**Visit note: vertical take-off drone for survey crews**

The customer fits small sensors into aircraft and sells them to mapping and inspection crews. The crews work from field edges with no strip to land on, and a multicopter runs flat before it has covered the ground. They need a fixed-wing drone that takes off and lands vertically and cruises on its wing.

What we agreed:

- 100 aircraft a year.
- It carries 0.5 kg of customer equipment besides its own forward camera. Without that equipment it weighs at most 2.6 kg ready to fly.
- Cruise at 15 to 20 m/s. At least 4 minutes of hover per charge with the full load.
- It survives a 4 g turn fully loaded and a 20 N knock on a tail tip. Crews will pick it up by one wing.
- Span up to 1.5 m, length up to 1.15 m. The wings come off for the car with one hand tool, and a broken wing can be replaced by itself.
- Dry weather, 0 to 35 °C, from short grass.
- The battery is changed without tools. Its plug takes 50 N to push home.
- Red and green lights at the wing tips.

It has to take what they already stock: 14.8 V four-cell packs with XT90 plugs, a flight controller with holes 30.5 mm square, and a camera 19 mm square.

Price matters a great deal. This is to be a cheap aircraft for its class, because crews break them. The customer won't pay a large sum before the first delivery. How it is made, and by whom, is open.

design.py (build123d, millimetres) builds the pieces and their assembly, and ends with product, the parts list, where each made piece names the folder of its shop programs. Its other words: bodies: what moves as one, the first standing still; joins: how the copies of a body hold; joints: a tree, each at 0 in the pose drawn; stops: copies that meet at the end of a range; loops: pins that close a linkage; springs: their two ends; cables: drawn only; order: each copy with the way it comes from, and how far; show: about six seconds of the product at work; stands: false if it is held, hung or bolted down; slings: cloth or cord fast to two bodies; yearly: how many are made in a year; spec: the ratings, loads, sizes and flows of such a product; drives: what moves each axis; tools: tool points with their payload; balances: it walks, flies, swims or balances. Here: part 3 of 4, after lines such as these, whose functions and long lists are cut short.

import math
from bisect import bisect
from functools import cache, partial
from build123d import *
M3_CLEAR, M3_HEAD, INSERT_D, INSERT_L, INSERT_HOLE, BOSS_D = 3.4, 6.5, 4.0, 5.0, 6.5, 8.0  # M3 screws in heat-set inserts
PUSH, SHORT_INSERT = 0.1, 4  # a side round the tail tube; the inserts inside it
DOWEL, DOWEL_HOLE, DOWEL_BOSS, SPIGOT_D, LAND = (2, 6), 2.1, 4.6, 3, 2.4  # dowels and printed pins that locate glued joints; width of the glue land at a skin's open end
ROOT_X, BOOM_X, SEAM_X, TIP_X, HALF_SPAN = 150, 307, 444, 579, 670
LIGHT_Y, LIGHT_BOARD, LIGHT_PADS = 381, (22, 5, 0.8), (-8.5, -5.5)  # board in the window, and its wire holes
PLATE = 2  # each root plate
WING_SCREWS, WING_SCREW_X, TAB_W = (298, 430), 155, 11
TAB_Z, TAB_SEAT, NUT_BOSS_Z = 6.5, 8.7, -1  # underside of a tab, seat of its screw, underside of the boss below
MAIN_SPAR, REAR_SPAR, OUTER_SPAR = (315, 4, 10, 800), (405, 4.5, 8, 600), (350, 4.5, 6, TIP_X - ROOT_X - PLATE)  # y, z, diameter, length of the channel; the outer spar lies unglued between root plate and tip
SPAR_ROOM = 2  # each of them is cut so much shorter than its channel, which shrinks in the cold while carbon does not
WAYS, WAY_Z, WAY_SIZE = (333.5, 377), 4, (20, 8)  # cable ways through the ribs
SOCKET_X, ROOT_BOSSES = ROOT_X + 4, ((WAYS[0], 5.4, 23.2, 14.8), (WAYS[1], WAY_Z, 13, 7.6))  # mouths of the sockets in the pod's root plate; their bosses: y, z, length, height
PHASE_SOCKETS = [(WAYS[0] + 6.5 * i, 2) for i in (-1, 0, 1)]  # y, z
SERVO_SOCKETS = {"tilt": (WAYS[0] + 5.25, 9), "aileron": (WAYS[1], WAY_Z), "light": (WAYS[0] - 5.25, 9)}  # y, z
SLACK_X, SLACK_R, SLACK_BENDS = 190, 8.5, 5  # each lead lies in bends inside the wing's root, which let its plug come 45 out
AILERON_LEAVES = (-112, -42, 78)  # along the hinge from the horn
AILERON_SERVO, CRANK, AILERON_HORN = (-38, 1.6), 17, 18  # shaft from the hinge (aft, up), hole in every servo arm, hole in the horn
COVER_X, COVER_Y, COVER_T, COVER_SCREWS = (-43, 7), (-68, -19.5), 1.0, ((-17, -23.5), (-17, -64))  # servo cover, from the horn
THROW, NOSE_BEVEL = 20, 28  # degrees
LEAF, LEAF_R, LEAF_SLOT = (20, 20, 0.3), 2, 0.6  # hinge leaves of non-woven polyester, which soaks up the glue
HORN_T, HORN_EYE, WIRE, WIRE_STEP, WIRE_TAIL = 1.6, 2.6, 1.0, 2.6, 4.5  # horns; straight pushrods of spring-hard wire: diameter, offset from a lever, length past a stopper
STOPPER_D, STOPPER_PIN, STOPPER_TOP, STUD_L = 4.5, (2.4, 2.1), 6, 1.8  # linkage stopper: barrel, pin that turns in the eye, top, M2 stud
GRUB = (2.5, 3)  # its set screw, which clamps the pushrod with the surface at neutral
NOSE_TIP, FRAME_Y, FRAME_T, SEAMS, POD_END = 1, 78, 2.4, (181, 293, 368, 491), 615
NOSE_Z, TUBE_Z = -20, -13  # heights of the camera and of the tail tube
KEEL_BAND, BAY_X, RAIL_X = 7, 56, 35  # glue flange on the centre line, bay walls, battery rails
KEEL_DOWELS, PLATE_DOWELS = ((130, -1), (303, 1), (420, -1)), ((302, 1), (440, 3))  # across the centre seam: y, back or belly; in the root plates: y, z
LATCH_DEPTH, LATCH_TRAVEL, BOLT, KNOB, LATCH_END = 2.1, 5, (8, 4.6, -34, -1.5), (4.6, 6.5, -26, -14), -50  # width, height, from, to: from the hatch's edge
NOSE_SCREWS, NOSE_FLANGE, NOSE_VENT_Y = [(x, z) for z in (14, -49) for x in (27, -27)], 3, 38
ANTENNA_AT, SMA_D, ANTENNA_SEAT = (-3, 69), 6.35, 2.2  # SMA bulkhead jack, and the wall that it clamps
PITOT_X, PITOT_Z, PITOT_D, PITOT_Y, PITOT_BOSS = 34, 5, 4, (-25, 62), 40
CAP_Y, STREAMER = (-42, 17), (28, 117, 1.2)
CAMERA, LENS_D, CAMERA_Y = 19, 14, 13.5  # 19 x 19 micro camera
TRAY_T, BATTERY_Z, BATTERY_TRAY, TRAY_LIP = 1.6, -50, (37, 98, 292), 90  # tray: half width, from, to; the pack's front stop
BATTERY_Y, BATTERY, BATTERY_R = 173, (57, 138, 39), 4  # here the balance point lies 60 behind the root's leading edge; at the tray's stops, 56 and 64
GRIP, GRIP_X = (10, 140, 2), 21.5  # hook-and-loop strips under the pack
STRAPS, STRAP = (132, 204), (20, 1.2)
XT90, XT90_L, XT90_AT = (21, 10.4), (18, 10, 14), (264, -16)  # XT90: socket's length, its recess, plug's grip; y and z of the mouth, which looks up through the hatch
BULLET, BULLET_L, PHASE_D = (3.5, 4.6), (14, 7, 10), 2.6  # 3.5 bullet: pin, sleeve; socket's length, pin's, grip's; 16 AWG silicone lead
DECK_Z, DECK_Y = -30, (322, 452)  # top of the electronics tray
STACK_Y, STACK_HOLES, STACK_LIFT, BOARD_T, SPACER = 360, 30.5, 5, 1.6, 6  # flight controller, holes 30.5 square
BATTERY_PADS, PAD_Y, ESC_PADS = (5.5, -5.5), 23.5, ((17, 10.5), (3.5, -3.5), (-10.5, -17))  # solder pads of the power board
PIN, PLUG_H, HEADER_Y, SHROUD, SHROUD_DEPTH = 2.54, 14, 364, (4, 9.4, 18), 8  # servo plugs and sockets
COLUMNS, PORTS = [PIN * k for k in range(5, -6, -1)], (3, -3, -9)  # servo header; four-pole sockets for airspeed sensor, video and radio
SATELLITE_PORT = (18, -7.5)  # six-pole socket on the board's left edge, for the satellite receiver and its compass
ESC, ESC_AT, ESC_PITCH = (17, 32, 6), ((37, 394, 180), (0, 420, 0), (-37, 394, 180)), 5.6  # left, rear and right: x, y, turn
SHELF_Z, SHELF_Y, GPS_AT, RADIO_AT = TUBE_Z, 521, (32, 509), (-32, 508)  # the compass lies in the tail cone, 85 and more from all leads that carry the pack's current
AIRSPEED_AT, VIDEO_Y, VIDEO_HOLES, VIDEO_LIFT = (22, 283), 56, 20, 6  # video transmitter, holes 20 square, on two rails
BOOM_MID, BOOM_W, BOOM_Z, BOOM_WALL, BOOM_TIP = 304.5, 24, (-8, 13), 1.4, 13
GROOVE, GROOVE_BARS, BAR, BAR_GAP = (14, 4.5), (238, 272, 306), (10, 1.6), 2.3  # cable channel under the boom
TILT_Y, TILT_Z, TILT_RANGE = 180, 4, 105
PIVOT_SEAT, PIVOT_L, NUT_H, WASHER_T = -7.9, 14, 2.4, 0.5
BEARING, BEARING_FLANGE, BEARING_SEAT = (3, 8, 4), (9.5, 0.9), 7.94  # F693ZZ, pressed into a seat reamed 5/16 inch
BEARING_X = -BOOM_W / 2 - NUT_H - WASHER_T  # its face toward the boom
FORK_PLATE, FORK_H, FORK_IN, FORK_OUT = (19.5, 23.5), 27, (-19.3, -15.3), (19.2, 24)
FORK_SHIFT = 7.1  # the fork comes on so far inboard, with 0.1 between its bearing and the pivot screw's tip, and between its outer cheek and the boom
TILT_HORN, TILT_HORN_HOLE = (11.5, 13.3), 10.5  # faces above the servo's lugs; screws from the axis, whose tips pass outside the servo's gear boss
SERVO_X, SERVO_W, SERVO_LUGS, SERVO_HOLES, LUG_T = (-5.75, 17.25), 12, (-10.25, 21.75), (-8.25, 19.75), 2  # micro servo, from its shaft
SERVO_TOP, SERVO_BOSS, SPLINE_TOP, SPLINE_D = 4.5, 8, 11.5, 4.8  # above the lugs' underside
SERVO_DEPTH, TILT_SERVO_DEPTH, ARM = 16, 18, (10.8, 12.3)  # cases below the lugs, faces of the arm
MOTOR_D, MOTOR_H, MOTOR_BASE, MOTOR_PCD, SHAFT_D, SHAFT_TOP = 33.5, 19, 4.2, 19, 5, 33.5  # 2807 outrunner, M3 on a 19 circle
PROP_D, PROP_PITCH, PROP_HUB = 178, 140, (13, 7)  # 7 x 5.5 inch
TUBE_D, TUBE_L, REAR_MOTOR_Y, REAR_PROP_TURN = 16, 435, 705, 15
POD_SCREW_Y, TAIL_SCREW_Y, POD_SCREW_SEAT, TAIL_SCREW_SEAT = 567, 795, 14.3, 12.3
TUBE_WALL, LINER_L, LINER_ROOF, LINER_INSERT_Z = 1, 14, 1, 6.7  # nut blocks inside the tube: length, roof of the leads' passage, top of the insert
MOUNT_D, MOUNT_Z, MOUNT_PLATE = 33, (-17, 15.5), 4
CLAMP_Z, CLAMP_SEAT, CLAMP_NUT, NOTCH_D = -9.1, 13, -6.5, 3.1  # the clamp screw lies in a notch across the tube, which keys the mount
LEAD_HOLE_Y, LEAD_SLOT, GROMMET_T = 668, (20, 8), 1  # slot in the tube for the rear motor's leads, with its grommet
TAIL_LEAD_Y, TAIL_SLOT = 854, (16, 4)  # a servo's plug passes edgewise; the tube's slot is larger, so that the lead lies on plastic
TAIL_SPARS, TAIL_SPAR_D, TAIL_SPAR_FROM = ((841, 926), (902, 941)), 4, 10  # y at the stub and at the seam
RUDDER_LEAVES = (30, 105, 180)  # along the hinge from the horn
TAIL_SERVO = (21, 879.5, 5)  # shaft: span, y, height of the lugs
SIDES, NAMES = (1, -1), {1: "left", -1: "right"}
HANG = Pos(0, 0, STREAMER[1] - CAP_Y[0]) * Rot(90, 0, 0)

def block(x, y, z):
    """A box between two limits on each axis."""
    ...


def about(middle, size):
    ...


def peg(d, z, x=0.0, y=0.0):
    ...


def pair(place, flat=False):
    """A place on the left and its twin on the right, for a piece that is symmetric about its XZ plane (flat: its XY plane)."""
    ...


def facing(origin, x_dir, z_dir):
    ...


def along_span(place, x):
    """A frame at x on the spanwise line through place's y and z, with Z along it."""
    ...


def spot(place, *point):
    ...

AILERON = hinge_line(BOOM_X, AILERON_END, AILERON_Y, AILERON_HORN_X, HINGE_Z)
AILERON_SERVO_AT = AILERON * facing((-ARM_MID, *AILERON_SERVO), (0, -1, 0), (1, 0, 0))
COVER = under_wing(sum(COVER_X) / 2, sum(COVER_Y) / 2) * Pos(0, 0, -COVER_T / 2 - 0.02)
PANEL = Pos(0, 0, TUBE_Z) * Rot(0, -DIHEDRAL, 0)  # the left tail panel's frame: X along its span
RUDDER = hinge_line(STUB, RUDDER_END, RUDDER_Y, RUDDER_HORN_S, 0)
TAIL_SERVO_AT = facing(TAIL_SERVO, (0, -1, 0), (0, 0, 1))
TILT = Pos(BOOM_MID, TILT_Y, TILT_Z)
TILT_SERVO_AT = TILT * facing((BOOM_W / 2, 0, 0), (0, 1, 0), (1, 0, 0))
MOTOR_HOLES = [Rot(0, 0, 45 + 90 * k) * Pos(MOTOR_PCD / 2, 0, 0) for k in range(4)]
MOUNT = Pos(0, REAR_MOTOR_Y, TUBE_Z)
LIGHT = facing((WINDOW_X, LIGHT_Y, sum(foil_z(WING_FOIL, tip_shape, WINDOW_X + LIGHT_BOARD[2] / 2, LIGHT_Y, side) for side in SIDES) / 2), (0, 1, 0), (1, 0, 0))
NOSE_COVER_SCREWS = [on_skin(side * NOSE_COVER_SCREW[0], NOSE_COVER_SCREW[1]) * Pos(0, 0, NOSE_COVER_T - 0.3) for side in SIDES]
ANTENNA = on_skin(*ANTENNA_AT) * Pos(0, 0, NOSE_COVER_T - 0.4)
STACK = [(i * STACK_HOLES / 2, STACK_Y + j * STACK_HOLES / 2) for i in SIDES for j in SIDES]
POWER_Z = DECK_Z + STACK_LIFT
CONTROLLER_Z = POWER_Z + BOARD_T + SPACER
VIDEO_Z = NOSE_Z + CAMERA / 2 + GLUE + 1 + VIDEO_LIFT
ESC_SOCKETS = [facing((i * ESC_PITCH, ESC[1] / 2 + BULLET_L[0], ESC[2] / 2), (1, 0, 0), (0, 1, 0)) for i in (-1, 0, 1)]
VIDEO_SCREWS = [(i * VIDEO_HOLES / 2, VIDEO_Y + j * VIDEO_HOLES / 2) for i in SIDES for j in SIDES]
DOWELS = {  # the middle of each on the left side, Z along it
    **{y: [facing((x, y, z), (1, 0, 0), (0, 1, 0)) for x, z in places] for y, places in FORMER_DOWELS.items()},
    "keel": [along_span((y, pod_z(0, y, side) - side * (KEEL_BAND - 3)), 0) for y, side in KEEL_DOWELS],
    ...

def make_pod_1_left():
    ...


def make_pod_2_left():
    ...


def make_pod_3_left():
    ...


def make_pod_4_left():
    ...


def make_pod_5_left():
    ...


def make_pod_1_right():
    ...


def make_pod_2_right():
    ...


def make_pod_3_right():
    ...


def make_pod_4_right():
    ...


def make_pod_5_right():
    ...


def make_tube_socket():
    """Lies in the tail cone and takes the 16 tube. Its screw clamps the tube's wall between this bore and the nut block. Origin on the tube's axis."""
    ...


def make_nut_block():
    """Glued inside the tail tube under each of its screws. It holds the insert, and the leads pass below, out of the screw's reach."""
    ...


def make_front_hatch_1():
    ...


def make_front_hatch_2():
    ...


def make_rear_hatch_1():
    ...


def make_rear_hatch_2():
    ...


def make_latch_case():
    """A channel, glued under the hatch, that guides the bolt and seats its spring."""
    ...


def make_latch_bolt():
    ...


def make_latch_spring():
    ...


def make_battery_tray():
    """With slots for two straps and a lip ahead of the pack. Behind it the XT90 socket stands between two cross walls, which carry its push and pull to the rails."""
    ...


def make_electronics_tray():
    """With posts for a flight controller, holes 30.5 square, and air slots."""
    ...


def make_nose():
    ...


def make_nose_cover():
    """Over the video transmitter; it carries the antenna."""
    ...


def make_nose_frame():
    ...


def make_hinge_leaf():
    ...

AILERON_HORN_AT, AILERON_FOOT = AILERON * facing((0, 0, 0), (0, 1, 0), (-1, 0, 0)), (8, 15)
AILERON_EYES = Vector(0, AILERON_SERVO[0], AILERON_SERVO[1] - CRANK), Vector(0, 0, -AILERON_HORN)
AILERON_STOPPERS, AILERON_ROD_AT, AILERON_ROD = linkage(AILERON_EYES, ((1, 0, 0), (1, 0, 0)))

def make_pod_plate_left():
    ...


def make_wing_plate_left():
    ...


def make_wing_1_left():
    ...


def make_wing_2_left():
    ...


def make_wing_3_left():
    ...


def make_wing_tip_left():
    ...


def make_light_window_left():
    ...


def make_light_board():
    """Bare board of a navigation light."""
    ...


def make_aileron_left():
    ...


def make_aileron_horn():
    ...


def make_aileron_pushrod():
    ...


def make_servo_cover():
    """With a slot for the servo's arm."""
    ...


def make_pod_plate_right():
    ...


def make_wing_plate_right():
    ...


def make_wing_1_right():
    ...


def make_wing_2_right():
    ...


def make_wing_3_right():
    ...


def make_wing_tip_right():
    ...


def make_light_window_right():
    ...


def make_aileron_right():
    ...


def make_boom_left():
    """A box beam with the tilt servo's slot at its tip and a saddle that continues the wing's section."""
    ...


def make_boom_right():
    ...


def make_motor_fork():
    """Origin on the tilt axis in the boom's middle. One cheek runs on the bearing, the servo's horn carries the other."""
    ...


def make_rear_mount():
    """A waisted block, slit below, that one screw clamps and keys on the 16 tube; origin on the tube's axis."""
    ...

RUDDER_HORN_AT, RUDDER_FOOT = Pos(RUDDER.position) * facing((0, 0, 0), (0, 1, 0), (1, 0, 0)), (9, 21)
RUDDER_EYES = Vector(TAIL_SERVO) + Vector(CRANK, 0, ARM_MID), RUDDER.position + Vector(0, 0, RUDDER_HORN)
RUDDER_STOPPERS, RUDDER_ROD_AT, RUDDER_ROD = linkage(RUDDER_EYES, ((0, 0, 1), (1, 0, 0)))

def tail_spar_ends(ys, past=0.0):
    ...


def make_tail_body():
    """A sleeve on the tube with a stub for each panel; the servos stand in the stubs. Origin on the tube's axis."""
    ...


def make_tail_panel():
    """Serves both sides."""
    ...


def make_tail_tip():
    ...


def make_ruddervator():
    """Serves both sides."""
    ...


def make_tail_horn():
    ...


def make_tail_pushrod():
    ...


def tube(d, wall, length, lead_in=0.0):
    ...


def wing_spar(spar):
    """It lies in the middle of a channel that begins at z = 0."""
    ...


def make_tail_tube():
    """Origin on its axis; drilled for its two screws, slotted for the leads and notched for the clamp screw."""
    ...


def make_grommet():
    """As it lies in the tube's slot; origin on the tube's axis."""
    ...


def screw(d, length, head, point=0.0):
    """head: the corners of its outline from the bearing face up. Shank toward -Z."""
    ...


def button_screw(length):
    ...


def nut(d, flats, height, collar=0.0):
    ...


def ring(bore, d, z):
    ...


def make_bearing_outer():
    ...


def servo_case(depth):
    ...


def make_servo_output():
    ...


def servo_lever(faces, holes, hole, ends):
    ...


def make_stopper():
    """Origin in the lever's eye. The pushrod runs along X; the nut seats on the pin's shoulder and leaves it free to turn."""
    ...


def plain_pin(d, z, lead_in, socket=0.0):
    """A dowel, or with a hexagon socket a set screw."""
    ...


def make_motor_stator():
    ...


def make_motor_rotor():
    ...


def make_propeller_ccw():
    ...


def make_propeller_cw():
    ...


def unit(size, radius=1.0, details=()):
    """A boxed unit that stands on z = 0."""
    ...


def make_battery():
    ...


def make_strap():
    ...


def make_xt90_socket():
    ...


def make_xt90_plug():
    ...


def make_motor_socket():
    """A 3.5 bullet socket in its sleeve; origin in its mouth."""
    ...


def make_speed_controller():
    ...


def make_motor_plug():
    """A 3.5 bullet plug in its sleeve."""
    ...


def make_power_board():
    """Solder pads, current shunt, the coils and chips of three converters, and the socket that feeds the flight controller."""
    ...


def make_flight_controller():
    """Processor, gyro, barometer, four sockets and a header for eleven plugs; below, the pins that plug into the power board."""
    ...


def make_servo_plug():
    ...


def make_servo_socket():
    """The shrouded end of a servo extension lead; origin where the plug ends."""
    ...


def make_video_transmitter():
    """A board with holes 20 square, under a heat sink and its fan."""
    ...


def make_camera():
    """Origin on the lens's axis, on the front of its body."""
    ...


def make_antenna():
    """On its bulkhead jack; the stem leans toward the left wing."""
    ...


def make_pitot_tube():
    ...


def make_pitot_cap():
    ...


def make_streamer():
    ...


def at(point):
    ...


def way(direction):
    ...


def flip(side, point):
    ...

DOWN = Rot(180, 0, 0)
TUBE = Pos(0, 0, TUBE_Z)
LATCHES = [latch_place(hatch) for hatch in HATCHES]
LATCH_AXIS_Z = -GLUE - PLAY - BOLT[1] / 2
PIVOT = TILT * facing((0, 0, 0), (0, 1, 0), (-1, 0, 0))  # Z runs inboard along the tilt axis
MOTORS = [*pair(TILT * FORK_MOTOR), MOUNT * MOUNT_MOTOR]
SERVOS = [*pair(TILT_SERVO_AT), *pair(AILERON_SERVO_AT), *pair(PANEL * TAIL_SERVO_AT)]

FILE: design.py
LEVERS = [place * Rot(0, 0, 90 * side) for place, side in zip(SERVOS, SIDES * 3)]
LEAVES = [place for hinge, places in ((AILERON, AILERON_LEAVES), (PANEL * RUDDER, RUDDER_LEAVES)) for x in places for place in pair(hinge * Pos(x, 0, 0))]
WING_SCREWS_AT = [Pos(side * WING_SCREW_X, y, 0) for side in SIDES for y in WING_SCREWS]
COVER_SCREWS_AT = [place for xy in COVER_SCREWS for place in pair(COVER * Pos(*xy, 0) * DOWN)]
NOSE_SCREWS_AT = [facing((x, FRAME_Y, z), (1, 0, 0), (0, -1, 0)) for x, z in NOSE_SCREWS]
CLAMP = MOUNT * facing((0, 0, CLAMP_Z), (0, 1, 0), (1, 0, 0))
TAIL_SPARS_AT = [[place for place in pair(PANEL * facing(a, (0, 0, 1), b - a))] for a, b in map(tail_spar_ends, TAIL_SPARS)]
TAIL_SPAR_L = [round((b - a).length - 0.5) for a, b in map(tail_spar_ends, TAIL_SPARS)]
HEADER_Z = CONTROLLER_Z + BOARD_T + PIN
ESCS = [Pos(x, y, DECK_Z) * Rot(0, 0, turn) for x, y, turn in ESC_AT]
ESC_PLUGS = [esc * socket for esc in ESCS for socket in ESC_SOCKETS]
PHASE_PLUGS = [pair(along_span(place, SOCKET_X))[k] for k in (0, 1) for place in PHASE_SOCKETS]
SERVO_PLUGS = [pair(along_span(place, SOCKET_X - SHROUD_DEPTH) * Rot(0, 0, 90))[k] for k in (0, 1) for place in SERVO_SOCKETS.values()]
STOPPERS = [pair(frame * place)[k] for frame, places in ((AILERON, AILERON_STOPPERS), (PANEL, RUDDER_STOPPERS)) for k in (0, 1) for place in places]
PUSHRODS = [*pair(AILERON * AILERON_ROD_AT), *pair(PANEL * RUDDER_ROD_AT)]
NUT_BLOCKS = [TUBE * Pos(0, y, 0) for y in (POD_SCREW_Y, TAIL_SCREW_Y)]
XT90_PLACE = Pos(0, *XT90_AT) * Rot(-90, 0, 0)
DOWELS_AT = [(joint, side, pair(PANEL * place if joint == "tail" else place)[side < 0]) for joint, places in DOWELS.items() for side in SIDES[: 1 if joint == "keel" else 2] for place in places]
SERVO_CORES, DATA_CORES = ("orange", "red", "brown"), ("red", "black", "yellow", "green")
SATELLITE_CORES = (*DATA_CORES, "blue", "white")  # 5 V, ground, the receiver's serial pair, the compass's I2C pair


def lead(d, colour, corners, moving=None, radius=None):
    """A cable along straight runs and round corners. moving: the body that carries its first bend."""
    corners, radius = [Vector(c) for c in corners], radius or 4 * d
    points = [(corners[0], corners[1] - corners[0])]
    for before, corner, after in zip(corners, corners[1:], corners[2:]):
        come, go = (corner - before).normalized(), (after - corner).normalized()
        half = math.radians(come.get_angle(go)) / 2
        reach = max(radius * math.tan(half), 1.5)
        crown = [(corner + (go - come).normalized() * radius * (1 / math.cos(half) - 1), come + go)] if d > 2 and half > 0.5 else []
        for point, direction in ((corner - come * reach, come), *crown, (corner + go * reach, go)):
            if (point - points[-1][0]).dot(direction.normalized()) > 0.8:
                points.append((point, direction))
    if (corners[-1] - points[-1][0]).dot((corners[-1] - corners[-2]).normalized()) < 0.8:
        points.pop()
    points.append((corners[-1], corners[-1] - corners[-2]))
    return {"d": d, "finish": f"{colour} rubber", "through": [[moving if moving and k < 4 else "frame", at(p), way(v.normalized())] for k, (p, v) in enumerate(points)]}


def cores(d, count, corners, beside=(0, 1, 0)):
    """The corners of cores that run side by side; beside: the way they lie at the last corner."""
    corners, beside, offsets = [Vector(c) for c in corners], Vector(beside), []
    runs = [(b - a).normalized() for a, b in zip(corners, corners[1:])]
    for come, go in list(zip([runs[0], *runs], [*runs, runs[-1]]))[::-1]:
        mitre = (come + go).normalized()
        offsets.insert(0, beside - go * (beside.dot(mitre) / go.dot(mitre)))
        beside -= mitre * (2 * beside.dot(mitre))
    return [[c + o * (k - (count - 1) / 2) * (d + 0.05) for c, o in zip(corners, offsets)] for k in range(count)]


def ribbon(d, colours, corners, beside=(0, 1, 0)):
    return [lead(d, colour, core, radius=4) for colour, core in zip(colours, cores(d, len(colours), corners, beside))]


def slack(y, z):
    """The corners of a lead's bends inside the wing's root, from outboard."""
    return [(SLACK_X + SLACK_R * (2 * (SLACK_BENDS - k) - 1), y + SLACK_R * (-1) ** (k + j), z) for k in range(SLACK_BENDS) for j in (0, 1)]


def to_header(column, rise=0.0):
    x, top = COLUMNS[column], HEADER_Z + PLUG_H
    return [(x, HEADER_Y, top + 7 + rise), (x, HEADER_Y, top)]

def wing_cables(side):
    name, pitch, groove_z, y = NAMES[side], PHASE_D + 0.1, BOOM_Z[0] + (GROOVE[1] + BAR[1]) / 2, WAYS[0]
    side_of = lambda corners: [flip(side, c) for c in corners]
    base, slack_end, cables = spot(MOTORS[0], 15, 0, MOTOR_BASE / 2), SLACK_X + 2 * SLACK_R * SLACK_BENDS + 4, []
    for i, (socket_y, socket_z), esc_plug in zip((-1, 0, 1), PHASE_SOCKETS, ESC_PLUGS[2::-1]):  # the motor's three phases, with their loop beside the pivot
        k, x, z = pitch * i, BOOM_MID - 2.5 + pitch * i, pitch * (1 - i)
        plug_x, end = SOCKET_X + BULLET_L[2], spot(esc_plug, 0, 0, BULLET_L[2])
        cables.append(lead(PHASE_D, "black", side_of([base + (0, 0, k), (279, base.Y, TILT_Z + k), (279, TILT_Y + 10 + k / 2, TILT_Z + k), (285 + k, TILT_Y + 24, -12 + k / 2), (x, TILT_Y + 33 - k, -12), (x, TILT_Y + 48, groove_z),
                                                      (x, y + 3.5 + 1.2 * k, groove_z), (slack_end + 2, y + SLACK_R, z), *slack(y, z), (SLACK_X - 3, y - SLACK_R, z), (plug_x + 4, socket_y, socket_z), (plug_x, socket_y, socket_z)]),
                           f"{name} tilt", SLACK_R))
        cables.append(lead(PHASE_D, "black", side_of([(SOCKET_X - BULLET_L[0], socket_y, socket_z), (128, socket_y, socket_z), (end.X, socket_y + 3, end.Z), end])))
    end, x = spot(TILT_SERVO_AT, SERVO_X[1], 0, 3 - TILT_SERVO_DEPTH), BOOM_MID + 4.3
    tilt = cores(1, 3, [end, end + (0, 5, 0), (end.X, end.Y + 5, groove_z), (end.X, end.Y + 12, groove_z), (x, end.Y + 30, groove_z), (x, y + 2, groove_z), (x, y + 2, 8.4), (slack_end + 12, y + SLACK_R, 8.4), (slack_end, y + SLACK_R, 8.4)], (0, 0, 1))
    end, bend = (spot(AILERON_SERVO_AT, SERVO_X[1] + past, 0, 4 - SERVO_DEPTH) for past in (0, 3))
    aileron = cores(1, 3, [end, bend, (bend.X - 6, bend.Y, WAY_Z), (bend.X - 24, bend.Y + 2, WAY_Z), (BOOM_X, WAYS[1] + SLACK_R, WAY_Z), (slack_end, WAYS[1] + SLACK_R, WAY_Z)], (0, 0, 1))
    light = [[end := spot(LIGHT, pad, 0, 0), end - (4, 0, 0), (636, end.Y - 4, 13.5), (616, end.Y - 18, 7), (594, y - 4 + k, WAY_Z + 0.5), (TIP_X - 12, y - 5 + k, WAY_Z), (SEAM_X - 10, y - 5 + k, WAY_Z),
              (BOOM_X + 30, y - 1 + k, 10.6 + k), (BOOM_X - 14, y - 1 + k, 10.6 + k), (slack_end, y + SLACK_R, 10.6 + k)] for k, pad in zip((1.1, 0), LIGHT_PADS[::-1])]
    plug_x, socket_x = SOCKET_X - SHROUD_DEPTH + PLUG_H, SOCKET_X - SHROUD[2]
    for column, (runs, middle, (socket_y, socket_z)) in enumerate(zip((tilt, aileron, light), (y, WAYS[1], y), SERVO_SOCKETS.values())):
        used = slice(-len(runs), None)  # signal, plus, minus; a light leaves the signal pole empty
        for run, colour, j in zip(runs, SERVO_CORES[used], (-1, 0, 1)[used]):
            z, pole = Vector(run[-1]).Z, socket_y + j * PIN
            cables.append(lead(1, colour, side_of([*run, *slack(middle, z), (SLACK_X - 3, middle - SLACK_R, z), (plug_x + 4, pole, socket_z), (plug_x, pole, socket_z)]), radius=4))
        cables += ribbon(1, SERVO_CORES, side_of([(socket_x, socket_y, socket_z), (128, socket_y, socket_z), (BAY_X + 10, socket_y + 3, WAY_Z), (BAY_X - 10, socket_y + 3, WAY_Z), *to_header(column, 2 * column)]))[used]
    end, x, z = spot(PANEL * TAIL_SERVO_AT, SERVO_X[1], 0, -TAIL_SERVO[2]), 4.7, TUBE_Z - 1
    cables += ribbon(1, SERVO_CORES, side_of([end, spot(PANEL, TAIL_SERVO[0], TAIL_LEAD_Y, 0), spot(PANEL, 3, TAIL_LEAD_Y, 0), spot(PANEL, 3, TAIL_LEAD_Y - 14, 0),
                                              (x, TAIL_SCREW_Y + 20, z), (x, SEAMS[3] + 6, z), (COLUMNS[4], REAR_SPAR[0] + 14, 15), *to_header(4, 7)]))
    return cables


def pod_cables():
    pad_z, pack_z, (xt_y, xt_z), flat = POWER_Z + BOARD_T + 0.2, BATTERY_Z + GRIP[2] + BATTERY[2], XT90_AT, (1, 0, 0)
    base, pack_end, cables = spot(MOTORS[2], 15, 0, MOTOR_BASE / 2), BATTERY_Y + BATTERY[1] / 2, []
    for i, plug in zip((-1, 0, 1), ESC_PLUGS[3:6]):  # the rear motor's phases, bunched in the grommet and side by side in the tube
        k, z, end = (PHASE_D + 0.1) * i, TUBE_Z - 1, spot(plug, 0, 0, BULLET_L[2])
        dive = [(0.7 * k, LEAD_HOLE_Y + 12, base.Z), (k / 2, LEAD_HOLE_Y - 5, z - 0.5)] if i else [(0, LEAD_HOLE_Y + 9, base.Z + 1), (0, LEAD_HOLE_Y - 8, z + 2)]
        cables.append(lead(PHASE_D, "black", [base + (k, 0, 0), *dive, (k, LEAD_HOLE_Y - 40, z), (k, SEAMS[3] + 3, z), end + (0, 7, 0), end], radius=SLACK_R))
    for x, colour in zip(BATTERY_PADS, ("red", "black")):
        top, low = xt_z + XT90_L[2], xt_z - XT90_L[0]
        cables.append(lead(4, colour, [(x, pack_end - 20, pack_z), (x, pack_end - 20, top + 14), (x, xt_y, top + 14), (x, xt_y, top)], radius=12.5))
        cables.append(lead(4, colour, [(x, xt_y, low), (x, xt_y, low - 13), (x, xt_y + 26, low - 13), (x, DECK_Y[0] - 2, pad_z + 2), (x, STACK_Y - PAD_Y, pad_z + 2)], radius=12.5))
    cables += ribbon(0.8, ("red", *["black"] * 4), [(-16, pack_end - 24, pack_z), (-16, pack_end - 24, pack_z + 7), (-16, pack_end - 14, pack_z + 2), (-16, pack_end - 10, pack_z + 2)], flat)  # balance lead
    for esc, pads, column in zip(ESCS, ESC_PADS, (3, 5, 7)):  # each controller has its own pair of pads
        z, turned = pad_z + PHASE_D / 2, esc.position.X != 0
        for pad, offset, colour in zip(pads, (3.5, -3.5), ("red", "black")):
            end = spot(esc, offset, -ESC[1] / 2, ESC[2] / 2)
            apex = end.Y + 5 + abs(end.X - pad) / 4
            turn = [(pad, apex, end.Z), (end.X, apex, end.Z)] if turned else [(pad, end.Y - 5, end.Z)]
            cables.append(lead(PHASE_D, colour, [(pad, STACK_Y + PAD_Y, z), (pad, STACK_Y + PAD_Y + 6, z), *turn, end], radius=8))
        end, bend = (spot(esc, 0, -ESC[1] / 2 - past, ESC[2] / 2 + 1) for past in (0, 5))
        under_spar = [(bend.X, bend.Y, -14), (bend.X, REAR_SPAR[0] - 12, -14)] if turned else []
        cables += ribbon(1, ("white", "black"), [end, bend, *under_spar, (bend.X, REAR_SPAR[0] - 14, HEADER_Z + PLUG_H + 10), *to_header(column, 3)], flat)
    port = lambda k, y: (PORTS[k], STACK_Y - 20 - y, CONTROLLER_Z + BOARD_T + 1.8)
    edge, port_y, port_z = SATELLITE_PORT[0] + 2, STACK_Y + SATELLITE_PORT[1], port(0, 0)[2]
    from_shelf = lambda x, y, length, run, to: [(x, y - length / 2, SHELF_Z + 2.5), (x, SEAMS[3] - 10, SHELF_Z + 2.5), (run, DECK_Y[1], port_z), (run, to, port_z)]
    cables += ribbon(0.8, SATELLITE_CORES, [*from_shelf(*GPS_AT, 20, edge + 8, port_y), (edge, port_y, port_z)])
    cables += ribbon(0.8, DATA_CORES, [*from_shelf(*RADIO_AT, 18, -24, STACK_Y - 32), port(2, 12), port(2, 0)], flat)
    x, y = AIRSPEED_AT
    cables += ribbon(0.8, DATA_CORES, [(x, y + 5, BATTERY_Z + 5), (x, y + 5, -24), (x, 300, -24), port(0, 22), port(0, 0)], flat)
    end, z = VIDEO_Y + 15, VIDEO_Z + BOARD_T / 2
    cables += ribbon(0.8, DATA_CORES, [(-4, end, z), (-4, 85, z), (-34, 96, z), (-34, 130, -24), (-34, 298, -24), port(1, 22), port(1, 0)], flat)
    cables += ribbon(0.8, DATA_CORES[:3], [(0, CAMERA_Y + CAMERA, NOSE_Z), (0, FRAME_Y + 7, NOSE_Z), (4, FRAME_Y + 7, z), (4, end, z)], flat)
    cables.append(lead(1.2, "black", [spot(ANTENNA, 0, 0, -6.5), spot(ANTENNA, 0, 0, -11), (ANTENNA_AT[0], end - 2, VIDEO_Z + 7), (ANTENNA_AT[0], end - 2, VIDEO_Z + BOARD_T)]))
    for side in SIDES:  # total and static pressure
        run, barb = PITOT_X + 1.3 * side, x + 3 * side
        cables.append(lead(2.5, "clear", [(run, PITOT_Y[1], PITOT_Z), (run, FRAME_Y + 16, PITOT_Z), (run, 130, -22), (run, y - 36, -22), (barb, y - 3, -22), (barb, y - 3, BATTERY_Z + 12)], radius=8))
    return cables


if __name__ == "__main__":
    button = {length: button_screw(length) for length in (6, 8, 10, PIVOT_L, 25)}
    tapping, lever_screw = screw(2.2, 6.5, [(2.1, 0), (2.1, 1.05), (1.4, 1.83)], 1.76), screw(2, 5, [(2, 0), (2, 0.7), (1.2, 1.6)])
    insert, m3_nut, lock_nut = ring(3, INSERT_D, (-INSERT_L, 0)), nut(3, 5.5, NUT_H), nut(SHAFT_D, 8, 4.7, 1.5)
    short_insert, washer = ring(3, INSERT_D, (-SHORT_INSERT, 0)), ring(3.2, 6, (0, WASHER_T))
    copies = lambda piece, places: [HANG * place * piece for place in places]
    assembly = Compound(children=[
        HANG * make_pod_1_left(),  # Pod 1 left-1
        HANG * make_pod_2_left(),  # Pod 2 left-1
        HANG * make_pod_3_left(),  # Pod 3 left-1
        HANG * make_pod_4_left(),  # Pod 4 left-1
        HANG * make_pod_5_left(),  # Pod 5 left-1
        HANG * make_pod_1_right(),  # Pod 1 right-1
        HANG * make_pod_2_right(),  # Pod 2 right-1
        HANG * make_pod_3_right(),  # Pod 3 right-1
        HANG * make_pod_4_right(),  # Pod 4 right-1
        HANG * make_pod_5_right(),  # Pod 5 right-1
        HANG * make_pod_plate_left(),  # Pod root plate left-1
        HANG * make_pod_plate_right(),  # Pod root plate right-1
        *copies(make_motor_socket(), PHASE_PLUGS),  # Motor socket
        *copies(make_servo_socket(), SERVO_PLUGS),  # Servo socket
        *copies(plain_pin(DOWEL[0], (0, DOWEL[1]), 0.2), [place * Pos(0, 0, -DOWEL[1] / 2) for _, _, place in DOWELS_AT]),  # Dowel
        HANG * TUBE * make_tube_socket(),  # Tube socket-1
        HANG * Pos(0, 0, BATTERY_Z) * make_battery_tray(),  # Battery tray-1
        HANG * Pos(0, 0, DECK_Z) * make_electronics_tray(),  # Electronics tray-1
        HANG * make_front_hatch_1(),  # Front hatch 1-1
        HANG * make_front_hatch_2(),  # Front hatch 2-1
        HANG * make_rear_hatch_1(),  # Rear hatch 1-1
        HANG * make_rear_hatch_2(),  # Rear hatch 2-1
        *copies(make_latch_case(), LATCHES),  # Latch case
        *copies(make_latch_bolt(), LATCHES),  # Latch bolt
        *copies(make_latch_spring(), [place * facing((0, LATCH_END, LATCH_AXIS_Z), (1, 0, 0), (0, 1, 0)) for place in LATCHES]),  # Latch spring
        HANG * make_nose_frame(),  # Nose frame-1
        HANG * make_nose(),  # Nose-1
        HANG * make_nose_cover(),  # Nose cover-1
        *copies(insert, [place * Pos(0, 0, -FRAME_T) for place in NOSE_SCREWS_AT]),  # Nose insert
        *copies(button[10], [place * Pos(0, 0, NOSE_FLANGE) for place in NOSE_SCREWS_AT]),  # Nose screw
        *copies(tapping, NOSE_COVER_SCREWS),  # Nose cover screw
        HANG * Pos(0, CAMERA_Y, NOSE_Z) * make_camera(),  # Camera-1
        HANG * Pos(0, VIDEO_Y, VIDEO_Z) * make_video_transmitter(),  # Video transmitter-1
        *copies(tapping, [Pos(*xy, VIDEO_Z + BOARD_T) for xy in VIDEO_SCREWS]),  # Transmitter screw
        HANG * ANTENNA * make_antenna(),  # Antenna-1
        HANG * ANTENNA * Pos(0, 0, -ANTENNA_SEAT) * DOWN * nut(SMA_D, 8, 1.8),  # Antenna nut-1
        HANG * Pos(PITOT_X, 0, PITOT_Z) * make_pitot_tube(),  # Pitot tube-1
        HANG * Pos(PITOT_X, 0, PITOT_Z) * make_pitot_cap(),  # Pitot cap-1
        HANG * Pos(PITOT_X, CAP_Y[0], PITOT_Z) * make_streamer(),  # Streamer-1
        *copies(unit(GRIP), [Pos(side * GRIP_X, BATTERY_Y, BATTERY_Z) for side in SIDES]),  # Battery pad
        HANG * Pos(0, BATTERY_Y, BATTERY_Z + GRIP[2]) * make_battery(),  # Battery-1
        *copies(make_strap(), [Pos(0, y, BATTERY_Z) for y in STRAPS]),  # Battery strap
        HANG * XT90_PLACE * make_xt90_socket(),  # Battery socket-1
        HANG * XT90_PLACE * make_xt90_plug(),  # Battery plug-1
        *copies(insert, [Pos(*xy, POWER_Z) for xy in STACK]),  # Stack insert
        HANG * Pos(0, STACK_Y, POWER_Z) * make_power_board(),  # Power board-1
        *copies(ring(3.2, 5.5, (0, SPACER)), [Pos(*xy, POWER_Z + BOARD_T) for xy in STACK]),  # Stack spacer
        HANG * Pos(0, STACK_Y, CONTROLLER_Z) * make_flight_controller(),  # Flight controller-1
        *copies(button[PIVOT_L], [Pos(*xy, CONTROLLER_Z + BOARD_T) for xy in STACK]),  # Stack screw
        *copies(make_servo_plug(), [Pos(x, HEADER_Y, HEADER_Z) for x in COLUMNS] + SERVO_PLUGS),  # Servo plug
        *copies(make_speed_controller(), ESCS),  # Speed controller
        *copies(make_motor_plug(), ESC_PLUGS + PHASE_PLUGS),  # Motor plug
        HANG * Pos(*GPS_AT, SHELF_Z) * unit((20, 20, 6), 1.5, [block(about(0, 15), about(0, 15), (6, 11))]),  # Satellite receiver-1
        HANG * Pos(*RADIO_AT, SHELF_Z) * unit((12, 18, 4), 1, [peg(4, (4, 9), y=5)]),  # Radio receiver-1
        HANG * Pos(*AIRSPEED_AT, BATTERY_Z) * unit((20, 16, 5), 1, [peg(2, (5, 12), x, -3) for x in (-3, 3)]),  # Airspeed sensor-1
        HANG * along_span(MAIN_SPAR, -MAIN_SPAR[3] / 2) * wing_spar(MAIN_SPAR),  # Main spar-1
        HANG * along_span(REAR_SPAR, -REAR_SPAR[3] / 2) * wing_spar(REAR_SPAR),  # Rear spar-1
        *copies(wing_spar(OUTER_SPAR), pair(along_span(OUTER_SPAR, ROOT_X + PLATE))),  # Outer spar
        HANG * make_wing_plate_left(),  # Wing root plate left-1
        HANG * make_wing_plate_right(),  # Wing root plate right-1
        HANG * make_wing_1_left(),  # Wing 1 left-1
        HANG * make_wing_2_left(),  # Wing 2 left-1
        HANG * make_wing_3_left(),  # Wing 3 left-1
        HANG * make_wing_tip_left(),  # Wing tip left-1
        HANG * make_light_window_left(),  # Light window left-1
        HANG * make_aileron_left(),  # Aileron left-1
        HANG * make_wing_1_right(),  # Wing 1 right-1
        HANG * make_wing_2_right(),  # Wing 2 right-1
        HANG * make_wing_3_right(),  # Wing 3 right-1
        HANG * make_wing_tip_right(),  # Wing tip right-1
        HANG * make_light_window_right(),  # Light window right-1
        HANG * make_aileron_right(),  # Aileron right-1
        HANG * pair(LIGHT)[0] * make_light_board(),  # Light board red-1
        HANG * pair(LIGHT)[1] * make_light_board(),  # Light board green-1
        *copies(insert, [place * Pos(0, 0, TAB_Z) for place in WING_SCREWS_AT]),  # Wing insert
        *copies(button[8], [place * Pos(0, 0, TAB_SEAT) for place in WING_SCREWS_AT]),  # Wing screw
        *copies(make_hinge_leaf(), LEAVES),  # Hinge leaf
        *copies(make_aileron_horn(), pair(AILERON_HORN_AT, True)),  # Aileron horn
        *copies(make_aileron_pushrod(), PUSHRODS[:2]),  # Aileron pushrod
        *copies(make_servo_cover(), pair(COVER, True)),  # Servo cover
        *copies(insert, [place * Pos(0, 0, -COVER_T / 2) for place in COVER_SCREWS_AT]),  # Cover insert
        *copies(button[6], [place * Pos(0, 0, COVER_T / 2) for place in COVER_SCREWS_AT]),  # Cover screw
        HANG * make_boom_left(),  # Boom left-1
        HANG * make_boom_right(),  # Boom right-1
        *copies(make_motor_fork(), pair(TILT, True)),  # Motor fork
        *copies(button[PIVOT_L], pair(PIVOT * Pos(0, 0, -PIVOT_SEAT) * DOWN)),  # Pivot screw
        *copies(m3_nut, pair(PIVOT * Pos(0, 0, BOOM_W / 2))),  # Pivot nut
        *copies(washer, pair(PIVOT * Pos(0, 0, BOOM_W / 2 + NUT_H))),  # Pivot washer
        *copies(ring(BEARING[0], 4.6, (0, BEARING[2])), pair(PIVOT * Pos(0, 0, -BEARING_X))),  # Tilt bearing inner
        *copies(make_bearing_outer(), pair(PIVOT * Pos(0, 0, -BEARING_X))),  # Tilt bearing outer
        *copies(m3_nut, pair(PIVOT * Pos(0, 0, BEARING[2] - BEARING_X))),  # Bearing nut
        *copies(servo_case(TILT_SERVO_DEPTH), SERVOS[:2]),  # Tilt servo
        *copies(make_servo_output(), SERVOS[:2]),  # Tilt servo output
        *copies(tapping, [place * Pos(x, 0, LUG_T) for place in SERVOS[:2] for x in SERVO_HOLES]),  # Servo screw
        *copies(servo_lever(TILT_HORN, about(0, 2 * TILT_HORN_HOLE), 2.3, about(0, FORK_H)), LEVERS[:2]),  # Tilt horn
        *copies(tapping, [place * Pos(x, 0, TILT_HORN[1]) for place in LEVERS[:2] for x in about(0, 2 * TILT_HORN_HOLE)]),  # Horn screw
        *copies(servo_case(SERVO_DEPTH), SERVOS[2:]),  # Surface servo
        *copies(make_servo_output(), SERVOS[2:]),  # Surface servo output
        *copies(servo_lever(ARM, (CRANK - 8, CRANK - 4, CRANK), HORN_EYE, (-2, CRANK + 2.9)), LEVERS[2:]),  # Servo arm
        *copies(make_stopper(), STOPPERS),  # Linkage stopper
        *copies(nut(2, 4, 1), [place * Pos(0, 0, -STOPPER_PIN[1] / 2) * DOWN for place in STOPPERS]),  # Stopper nut
        *copies(plain_pin(GRUB[0], (-GRUB[1], 0), 0.3, 1.3), [place * Pos(0, 0, WIRE_STEP + WIRE / 2 + GRUB[1]) for place in STOPPERS]),  # Stopper screw
        *copies(lever_screw, [place * Pos(0, 0, (ARM if k > 1 else TILT_HORN)[1]) for k, place in enumerate(SERVOS)]),  # Spline screw
        *copies(make_motor_stator(), MOTORS),  # Motor stator
        *copies(make_motor_rotor(), MOTORS),  # Motor rotor
        *copies(button[8], [place * hole * Pos(0, 0, -MOUNT_PLATE) * DOWN for place in MOTORS for hole in MOTOR_HOLES]),  # Motor screw
        *copies(make_propeller_ccw(), [MOTORS[1] * Pos(0, 0, MOTOR_H), MOTORS[2] * Pos(0, 0, MOTOR_H) * Rot(0, 0, REAR_PROP_TURN)]),  # Propeller ccw
        HANG * MOTORS[0] * Pos(0, 0, MOTOR_H) * make_propeller_cw(),  # Propeller cw-1
        *copies(lock_nut, [place * Pos(0, 0, MOTOR_H + PROP_HUB[1]) for place in MOTORS]),  # Propeller nut
        HANG * TUBE * make_tail_tube(),  # Tail tube-1
        HANG * TUBE * Pos(0, POD_SCREW_Y, POD_SCREW_SEAT) * screw(3, 12, [(2.75, 0), (2.75, 2.7), (2.5, 3)]),  # Socket screw-1
        *copies(make_nut_block(), NUT_BLOCKS),  # Nut block
        HANG * NUT_BLOCKS[0] * Pos(0, 0, LINER_INSERT_Z) * short_insert,  # Socket insert-1
        HANG * TUBE * make_grommet(),  # Grommet-1
        HANG * MOUNT * make_rear_mount(),  # Rear motor mount-1
        HANG * CLAMP * Pos(0, 0, CLAMP_SEAT) * washer,  # Clamp washer-1
        HANG * CLAMP * Pos(0, 0, CLAMP_SEAT + WASHER_T) * button[25],  # Clamp screw-1
        HANG * CLAMP * Pos(0, 0, CLAMP_NUT - INSERT_L) * DOWN * insert,  # Clamp insert-1
        HANG * TUBE * make_tail_body(),  # Tail body-1
        HANG * TUBE * Pos(0, TAIL_SCREW_Y, TAIL_SCREW_SEAT) * button[10],  # Tail screw-1
        HANG * NUT_BLOCKS[1] * Pos(0, 0, LINER_INSERT_Z) * short_insert,  # Tail insert-1
        *copies(make_tail_panel(), pair(PANEL, True)),  # Tail panel
        *copies(make_tail_tip(), pair(PANEL, True)),  # Tail tip
        *copies(make_ruddervator(), pair(PANEL, True)),  # Ruddervator
        *copies(tube(TAIL_SPAR_D, 0.75, TAIL_SPAR_L[0]), TAIL_SPARS_AT[0]),  # Tail front spar
        *copies(tube(TAIL_SPAR_D, 0.75, TAIL_SPAR_L[1]), TAIL_SPARS_AT[1]),  # Tail rear spar
        *copies(make_tail_horn(), pair(PANEL * RUDDER_HORN_AT, True)),  # Tail horn
        HANG * PUSHRODS[2] * make_tail_pushrod(),  # Tail pushrod left-1
        HANG * PUSHRODS[3] * make_tail_pushrod(),  # Tail pushrod right-1
    ])


# ---------------------------------------------------------------- the product
def made(material, finish, *names, **words):
    return {name: {"folder": name.lower().replace(" ", "_"), "material": material, "finish": finish, **words} for name in names}


def bought(name, finish, material, grams, **words):
    return {"bought": name, "finish": finish, "material": material, "grams": grams, **words}


def sided(*names):
    return [f"{name} {side}" for name in names for side in NAMES.values()]


def each(name, *numbers):
    return [f"{name}-{k}" for k in numbers]


def thread(male, d, pitch, z, x=0.0, y=0.0):
    return {"male": male, "d": d, "pitch": pitch, "from": [x, y, z[0]], "to": [x, y, z[1]]}


def put(names, direction=None, travel=20, **words):
    step = {"put": [names] if isinstance(names, str) else names, **words}
    return {**step, "from": way(Vector(direction).normalized()), "travel": travel} if direction else step


def put_along(names, *moves):
    return put(names, path=[way(move) for move in moves])


def group(name, *stages):
    return {"group": name, "steps": list(stages)}


def out_of(place):
    return Plane(place).z_dir


def hinge(name, on, place, axis, limits=None, **words):
    return {"name": name, "type": "hinge", "on": on, "moves": name, "at": at(place), "axis": way(axis), **({"range": list(limits)} if limits else {}), **words}


X, Y, Z = Vector(1, 0, 0), Vector(0, 1, 0), Vector(0, 0, 1)
WHITE, BLACK, CARBON = "#f1ede4 plastic", "black plastic", "#17181a plastic"
MOTOR, TILT_SERVO, SERVO = "brushless outrunner motor 2807 1300 KV, 14.8 V 45 A", "metal-gear micro servo 6 V, 0.38 N m", "metal-gear micro servo 6 V, 0.22 N m"
TILT_BEARING = "flanged ball bearing F693ZZ 3x8x4"
pieces = {
    **made("ASA", WHITE, *sided(*(f"Pod {k}" for k in range(1, 6)), "Wing 1", "Wing 2", "Wing 3", "Wing tip", "Aileron"), "Front hatch 1", "Front hatch 2", "Rear hatch 1", "Rear hatch 2",
           "Tail panel", "Tail tip", "Ruddervator"),  # foamed
    **made("PETG", WHITE, "Nose", "Nose cover", "Tail body"),  # the nose bears the video transmitter's heat, the tail body that of a closed car
    **made("PETG", BLACK, *sided("Pod root plate", "Wing root plate", "Boom"), "Tube socket", "Battery tray", "Electronics tray", "Latch case", "Latch bolt", "Nose frame",
           "Aileron horn", "Tail horn", "Servo cover", "Motor fork", "Rear motor mount", "Nut block"),
    **made("PETG", "clear", *sided("Light window")),
    **made("fabric", "white fabric", "Hinge leaf"),
    **made("stainless steel 304", "steel", "Aileron pushrod", *sided("Tail pushrod"), "Latch spring"),
    **made("FR4", "white plastic", "Light board red", "Light board green"),
    "Main spar": bought(f"carbon tube 10 x 8 x {MAIN_SPAR[3] - SPAR_ROOM}", CARBON, "carbon fibre", 35),
    "Rear spar": bought(f"carbon tube 8 x 6 x {REAR_SPAR[3] - SPAR_ROOM}", CARBON, "carbon fibre", 20),
    "Outer spar": bought(f"carbon tube 6 x 4 x {OUTER_SPAR[3] - SPAR_ROOM}", CARBON, "carbon fibre", 10),
    "Tail tube": bought("carbon tube 16 x 14 x 435, drilled and slotted", CARBON, "carbon fibre", 31),
    **{name: bought(f"carbon tube 4 x 2.5 x {length}", CARBON, "carbon fibre", 3) for name, length in zip(("Tail front spar", "Tail rear spar"), TAIL_SPAR_L)},
    # Motor, pivot, clamp, socket, tail and stopper screws and the stoppers' nuts get thread-locking compound
    "Motor stator": bought(MOTOR, "blackened steel", "aluminium", 27, threads=[thread(False, 3, 0.5, (0, MOTOR_BASE), hole.position.X, hole.position.Y) for hole in MOTOR_HOLES]),
    "Motor rotor": bought(MOTOR, "blackened steel", "steel", 21, threads=[thread(True, SHAFT_D, 0.8, (SHAFT_TOP, MOTOR_H + 4))]),
    "Propeller ccw": bought("propeller 7 x 5.5, anticlockwise", "clear", "PC", 6),
    "Propeller cw": bought("propeller 7 x 5.5, clockwise", "clear", "PC", 6),
    "Tilt servo": bought(TILT_SERVO, BLACK, "PA6", 14),
    "Surface servo": bought(SERVO, BLACK, "PA6", 11.5),
    **{name: bought(kind, "brass", "brass", 1, threads=[thread(False, 2, 0.4, (SPLINE_TOP, SPLINE_TOP - 5.5))]) for name, kind in (("Tilt servo output", TILT_SERVO), ("Surface servo output", SERVO))},
    "Tilt horn": bought("two-armed servo horn, splined", BLACK, "PA6", 0.4),
    "Servo arm": bought("servo arm, splined", "white plastic", "PA6", 0.3),

    "Linkage stopper": bought("linkage stopper for 1 mm wire", "steel", "brass", 0.6,
                              threads=[thread(False, GRUB[0], 0.45, (STOPPER_TOP, WIRE_STEP)), thread(True, 2, 0.4, (-STOPPER_PIN[1] / 2 - STUD_L, -STOPPER_PIN[1] / 2))]),
    "Tilt bearing inner": bought(TILT_BEARING, "steel", "steel", 0.25),
    "Tilt bearing outer": bought(TILT_BEARING, "steel", "steel", 0.65),
    # A flight pack has no cut-off, which would drop the aircraft: the flight controller watches volts and amperes, and the charger each cell by the balance lead
    "Battery": bought("lithium-polymer flight pack 4S 14.8 V 6.5 Ah 35 C, with balance lead", "#2a5fb0 plastic", "lithium-polymer cells", 620),
    "Battery pad": bought("self-adhesive hook-and-loop tape 10 x 140", "black fabric", "fabric", 1),
    "Battery strap": bought("hook-and-loop strap 20 x 250", "black fabric", "fabric", 4),
    "Battery socket": bought("XT90 socket 90 A", "#e8c21a plastic", "PA6", 7),
    "Battery plug": bought("XT90 plug 90 A", "#e8c21a plastic", "PA6", 7),
    "Power board": bought("power board of the flight controller, 90 A, with current shunt, 5 V, 6 V and 9 V converters and a 2 x 10 socket", "#1d3f7a plastic", "FR4", 15),
    "Flight controller": bought("wing flight controller 5 V with gyro and barometer, 12 outputs, and 2 x 10 pins to its power board", "#1d3f7a plastic", "FR4", 12),
    "Stack spacer": bought("nylon spacer 3.2 x 5.5 x 6", "white plastic", "PA6", 0.1),
    "Servo plug": bought("servo plug, 3 poles, keyed", BLACK, "PA6", 0.4),
    "Servo socket": bought("servo socket, 3 poles, keyed", BLACK, "PA6", 0.6),
    "Speed controller": bought("brushless speed controller 45 A 4S with three 3.5 bullet sockets", "#b3261e plastic", "aluminium", 13),
    "Motor plug": bought("bullet plug 3.5, 60 A, in shrink sleeve", BLACK, "brass", 0.6),
    "Motor socket": bought("bullet socket 3.5, 60 A, in shrink sleeve", BLACK, "brass", 0.7),
    "Grommet": bought("oval rubber grommet for a 20 x 8 slot", "black rubber", "rubber", 0.4),
    "Satellite receiver": bought("satellite receiver with compass, 5 V", "#c9b79a plastic", "FR4", 8),
    "Radio receiver": bought("radio receiver 2.4 GHz, 5 V", "#1f6b3a plastic", "FR4", 2),
    "Airspeed sensor": bought("airspeed sensor, 5 V", "#1f6b3a plastic", "FR4", 3.5),
    "Camera": bought("micro camera 19 x 19, 5 V", BLACK, "ABS", 9),
    "Video transmitter": bought("video transmitter 5.8 GHz, 9 V 4 W, with heat sink and fan", "aluminium", "aluminium", 20),
    "Antenna": bought("antenna 5.8 GHz on an SMA bulkhead jack", BLACK, "ABS", 6, threads=[thread(True, SMA_D, 0.706, (-6.5, 0))]),
    "Antenna nut": bought("SMA nut 1/4-36", "brass", "brass", 0.4, threads=[thread(False, SMA_D, 0.706, (0, 1.8))]),
    "Pitot tube": bought("pitot-static tube 4 x 87", "aluminium", "aluminium", 3),
    "Pitot cap": bought("pitot cover with streamer", "black rubber", "rubber", 3),
    "Streamer": bought("pitot cover with streamer", "#6e1a1e fabric", "fabric", 3),
    **{name: bought("small washer ISO 7092 M3", "steel", "steel", 0.08) for name in ("Pivot washer", "Clamp washer")},
    **{name: {"bought": size, **({"finish": "blackened steel"} if "screw" in name or name == "Propeller nut" else {})} for size, names in {
        "INSERT M3x5": ("Nose insert", "Stack insert", "Wing insert", "Cover insert", "Clamp insert"), "INSERT M3x4": ("Socket insert", "Tail insert"),
        "ISO7380 M3x6": ("Cover screw",), "ISO7380 M3x8": ("Wing screw", "Motor screw"), "ISO7380 M3x10": ("Nose screw", "Tail screw"), "ISO7380 M3x25": ("Clamp screw",),
        "ISO7380 M3x14": ("Stack screw", "Pivot screw"), "ISO4762 M3x12": ("Socket screw",), "ISO7045 M2x5": ("Spline screw",), "ISO4026 M2.5x3": ("Stopper screw",),
        "TAPPING 2.2x6.5": ("Nose cover screw", "Transmitter screw", "Servo screw", "Horn screw"), "ISO4032 M3": ("Pivot nut", "Bearing nut"), "ISO4035 M2": ("Stopper nut",),
        "ISO7040 M5": ("Propeller nut",), "ISO2338 2x6": ("Dowel",)}.items() for name in names},
}

bodies, joints, loops, drives, joins, stops, springs, slings = {"frame": []}, [], [], [], [], [], [], []
halves, wings, tail, hook_up = [], [], [], []  # steps of the order
SERVO_THROW = {"aileron": 22, "ruddervator": 23}  # each gives its surface 20 degrees


def join(how, one, *others):
    joins.extend([one, other, how] for other in others)


def dowels(joint, side):
    return [f"Dowel-{k}" for k, row in enumerate(DOWELS_AT, 1) if row[:2] == (joint, side)]


def rotor(name, on, k, propeller):
    bodies[name] = [f"Motor rotor-{k}", propeller, f"Propeller nut-{k}"]
    joints.append(hinge(name, on, MOTORS[k - 1].position, out_of(MOTORS[k - 1])))
    drives.append({"joint": name, "by": [f"Motor stator-{k}", f"Motor rotor-{k}"], "rated": 0.15, "peak": 0.3, "speed": 19000 * 6})


def motor_steps(k):
    out = out_of(MOTORS[k - 1])
    return [put([f"Motor stator-{k}", f"Motor rotor-{k}"], out), put(each("Motor screw", *range(4 * k - 3, 4 * k + 1)), -out, 40)]


def surface(side, kind, line, eyes, k, piece, horn_copy, pushrod_copy, fixed, leaves):
    """A control surface on its leaves, and the servo that works it through a pushrod. k counts all six servos."""
    name, servo, plane = f"{NAMES[side]} {kind}", SERVOS[k - 1], Plane(pair(line)[side < 0])
    ends = 2 * k - 5, 2 * k - 4  # its stoppers on the arm and on the horn
    bodies[name] = [piece, horn_copy]
    bodies[f"{name} pushrod"] = [pushrod_copy, *(copy for part in ("Linkage stopper", "Stopper nut", "Stopper screw") for copy in each(part, *ends))]
    bodies[f"{name} servo"] = [f"Surface servo output-{k - 2}", f"Servo arm-{k - 2}", f"Spline screw-{k}"]
    joints.append(hinge(f"{name} servo", "frame", servo.position, out_of(servo) * side, about(0, 2 * SERVO_THROW[kind])))
    joints.append(hinge(name, "frame", plane.origin, plane.x_dir * side, about(0, 2 * THROW + 4), flexes=leaves[0]))
    slings.extend([leaf, "frame", name] for leaf in leaves[1:])  # all three leaves are glued in both slots and fold alike
    joints.append(hinge(f"{name} pushrod", f"{name} servo", flip(side, eyes[0]), out_of(servo), type="ball", range={"tilt": [-6, 6], "lean": [-6, 6], "turn": [-30, 30]}))
    loops.append({"between": [f"{name} pushrod", name], "type": "ball", "at": at(flip(side, eyes[1])), "axis": way(plane.x_dir)})  # no balls: the stoppers' pins turn and rock in their eyes
    drives.append({"joint": f"{name} servo", "by": [f"Surface servo-{k - 2}", f"Surface servo output-{k - 2}"], "rated": 0.08, "peak": 0.22, "speed": 500})
    join("glue", piece, horn_copy, *leaves)
    for leaf, holder in zip(leaves, fixed):
        join("glue", holder, leaf)
    aft, out = plane.y_dir * side, out_of(servo)
    pins = [out_of(STOPPERS[j - 1]) for j in ends]
    on_arm, on_horn = ([put(f"Linkage stopper-{j}", pin, 6), put(f"Stopper nut-{j}", -pin, 4)] for j, pin in zip(ends, pins))
    return {"hinge": [put(leaves, aft), put_along(piece, aft * (LEAF[1] / 2 + 1), plane.z_dir * 30), put(horn_copy, plane.z_dir * (1 if kind == "ruddervator" else -1)), *on_horn],
            "arm": [put(f"Servo arm-{k - 2}", out, 12), put(f"Spline screw-{k}", out)],
            "link": [*on_arm, put(pushrod_copy, Plane(PUSHRODS[k - 3]).x_dir, 60), *(put(f"Stopper screw-{j}", pin, 8) for j, pin in zip(ends, pins))]}


for side, n in zip(SIDES, (1, 2)):
    s, out = NAMES[side], X * side
    pod = [f"Pod {k} {s}-1" for k in range(1, 6)]
    wing = [f"{name} {s}-1" for name in ("Wing root plate", "Wing 1", "Wing 2", "Wing 3", "Wing tip", "Light window")]
    boom, board, fork = f"Boom {s}-1", f"Light board {'red' if side > 0 else 'green'}-1", f"Motor fork-{n}"
    for a, b in (*zip(pod, pod[1:]), *zip(wing, wing[1:])):
        join("glue", a, b)
    join("glue", f"Pod root plate {s}-1", *pod[1:4])
    join("glue", "Nose frame-1", pod[0])
    join("glue", "Battery tray-1", *pod[:2])
    join("glue", "Electronics tray-1", *pod[2:4])
    join("glue", "Tube socket-1", pod[4])
    join("press", pod[0], *each("Nose insert", n, n + 2))  # every insert is knurled and melted in, not pressed cold
    join("press", wing[0], *each("Wing insert", 2 * n - 1, 2 * n))
    join("press", wing[2], *each("Cover insert", n, n + 2))
    join("glue", boom, *wing[1:3])
    join("glue", wing[4], board)
    join("glue", wing[2], f"Surface servo-{n}")
    join("press", fork, f"Tilt bearing outer-{n}")
    join("glue", "Tail body-1", f"Tail panel-{n}", f"Surface servo-{n + 2}", f"Tail front spar-{n}", f"Tail rear spar-{n}")
    join("glue", f"Tail panel-{n}", f"Tail tip-{n}", f"Tail front spar-{n}", f"Tail rear spar-{n}")
    for joint, holders in ((SEAMS[1], pod[1:3]), (SEAMS[3], pod[3:]), ("plate", [f"Pod root plate {s}-1"]), ("tip", wing[3:5]), ("tail", [f"Tail panel-{n}", f"Tail tip-{n}"])):
        for holder in holders:
            join("glue", holder, *dowels(joint, side))
    for dowel, (y, _) in zip(dowels("keel", 1), KEEL_DOWELS):
        join("glue", pod[bisect(SEAMS, y)], dowel)
    three = range(3 * n - 2, 3 * n + 1)
    sockets, plugs = [*each("Motor socket", *three), *each("Servo socket", *three)], [f"Motor plug-{len(ESC_PLUGS) + k}" for k in three] + [f"Servo plug-{len(COLUMNS) + k}" for k in three]
    receiver = "Satellite receiver-1" if side > 0 else "Radio receiver-1"
    join("glue", f"Pod root plate {s}-1", *sockets)
    join("glue", pod[4], receiver)  # on foam tape
    for socket, plug in zip(sockets, plugs):
        join("press", socket, plug)
    # The sockets' leads are fed through the bay wall's windows as the root plate goes on
    halves += [group(f"{s} tail cone", put(pod[4]), put_along(receiver, Z * 1.5, -Y * 35)), group(f"{s} pod plate", put(f"Pod root plate {s}-1"), put(sockets, -out)),
               group(f"{s} half", put(pod[0]), put(pod[1], Y), put(dowels(SEAMS[1], side), Y), put(pod[2], Y), put(pod[3], Y), put(dowels(SEAMS[3], side), Y), put(f"@{s} tail cone", Y),
                     put(each("Nose insert", n, n + 2), -Y), put(dowels("plate", side), out), put(f"@{s} pod plate", out))]
    hook_up += [put(plugs, out), put(f"@{s} wing", out, 265)]

    tilt = f"{s} tilt"
    bodies[tilt] = [fork, f"Tilt horn-{n}", f"Tilt servo output-{n}", f"Spline screw-{n}", f"Tilt bearing outer-{n}", f"Motor stator-{n}",
                    *each("Horn screw", 2 * n - 1, 2 * n), *each("Motor screw", *range(4 * n - 3, 4 * n + 1))]
    joints.append(hinge(tilt, "frame", flip(side, TILT.position), -X, (0, TILT_RANGE)))
    drives.append({"joint": tilt, "by": [f"Tilt servo-{n}", f"Tilt servo output-{n}"], "rated": 0.13, "peak": 0.38, "speed": 400})
    rotor(f"{s} rotor", tilt, n, "Propeller cw-1" if side > 0 else "Propeller ccw-1")

    aileron = surface(side, "aileron", AILERON, [spot(AILERON, *eye) for eye in AILERON_EYES], n + 2, f"Aileron {s}-1", f"Aileron horn-{n}", f"Aileron pushrod-{n}",
                      (wing[2], wing[2], wing[3]), each("Hinge leaf", n, n + 2, n + 4))
    below = out_of(COVER_SCREWS_AT[n - 1])
    wings += [
        # The bearing is pressed into the bare fork, whose cheek rests on a post that passes through the other cheek's slot
        group(f"{s} fork", put(fork), put([f"Tilt bearing inner-{n}", f"Tilt bearing outer-{n}"], -out), *motor_steps(n)),
        group(f"{s} boom", put(boom), put(f"Pivot screw-{n}", out, 45), put(f"Pivot nut-{n}", -out), put(f"Pivot washer-{n}", -out),
              put([f"Tilt servo-{n}", f"Tilt servo output-{n}"], out, 30), put(each("Servo screw", 2 * n - 1, 2 * n), out),
              put_along(f"@{s} fork", -out * FORK_SHIFT, -Y * 50), put(f"Tilt horn-{n}", out), put([f"Spline screw-{n}", *each("Horn screw", 2 * n - 1, 2 * n)], out),
              put(f"Bearing nut-{n}", -out)),
        group(f"{s} aileron servo", put([f"Surface servo-{n}", f"Surface servo output-{n}"]), *aileron["arm"]),
        group(f"{s} root plate", put(wing[0]), put(each("Wing insert", 2 * n - 1, 2 * n), Z)),
        group(f"{s} wing", put(wing[1]), put(f"@{s} root plate", -out), put(f"Outer spar-{n}", out, 170), put(wing[2], out, 290), put(wing[3], out, 150), put(dowels("tip", side), out), put(wing[4], out),
              put(board, out), put(wing[5], out, 30), put(f"@{s} boom", -Y, 60), *aileron["hinge"], put(each("Cover insert", n, n + 2), below), put(f"@{s} aileron servo", -Z, 30),
              put(f"Servo cover-{n}", below, 25), put(each("Cover screw", n, n + 2), below), *aileron["link"]),
    ]
    rudder = surface(side, "ruddervator", PANEL * RUDDER, [spot(PANEL, *eye) for eye in RUDDER_EYES], n + 4, f"Ruddervator-{n}", f"Tail horn-{n}", f"Tail pushrod {s}-1",
                     [f"Tail panel-{n}"] * 3, each("Hinge leaf", n + 6, n + 8, n + 10))
    span, normal = flip(side, Plane(PANEL).x_dir), out_of(SERVOS[n + 3])
    tail += [group(f"{s} tail panel", put(f"Tail panel-{n}"), *rudder["hinge"]), put([f"Surface servo-{n + 2}", f"Surface servo output-{n + 2}"], normal, 40), put(f"@{s} tail panel", span),
             *(put(f"Tail {name} spar-{n}", out_of(places[n - 1]), 270) for name, places in zip(("front", "rear"), TAIL_SPARS_AT)),
             put(dowels("tail", side), span), put(f"Tail tip-{n}", span), *rudder["arm"], *rudder["link"]]
rotor("rear rotor", "frame", 3, "Propeller ccw-2")

hatches = []
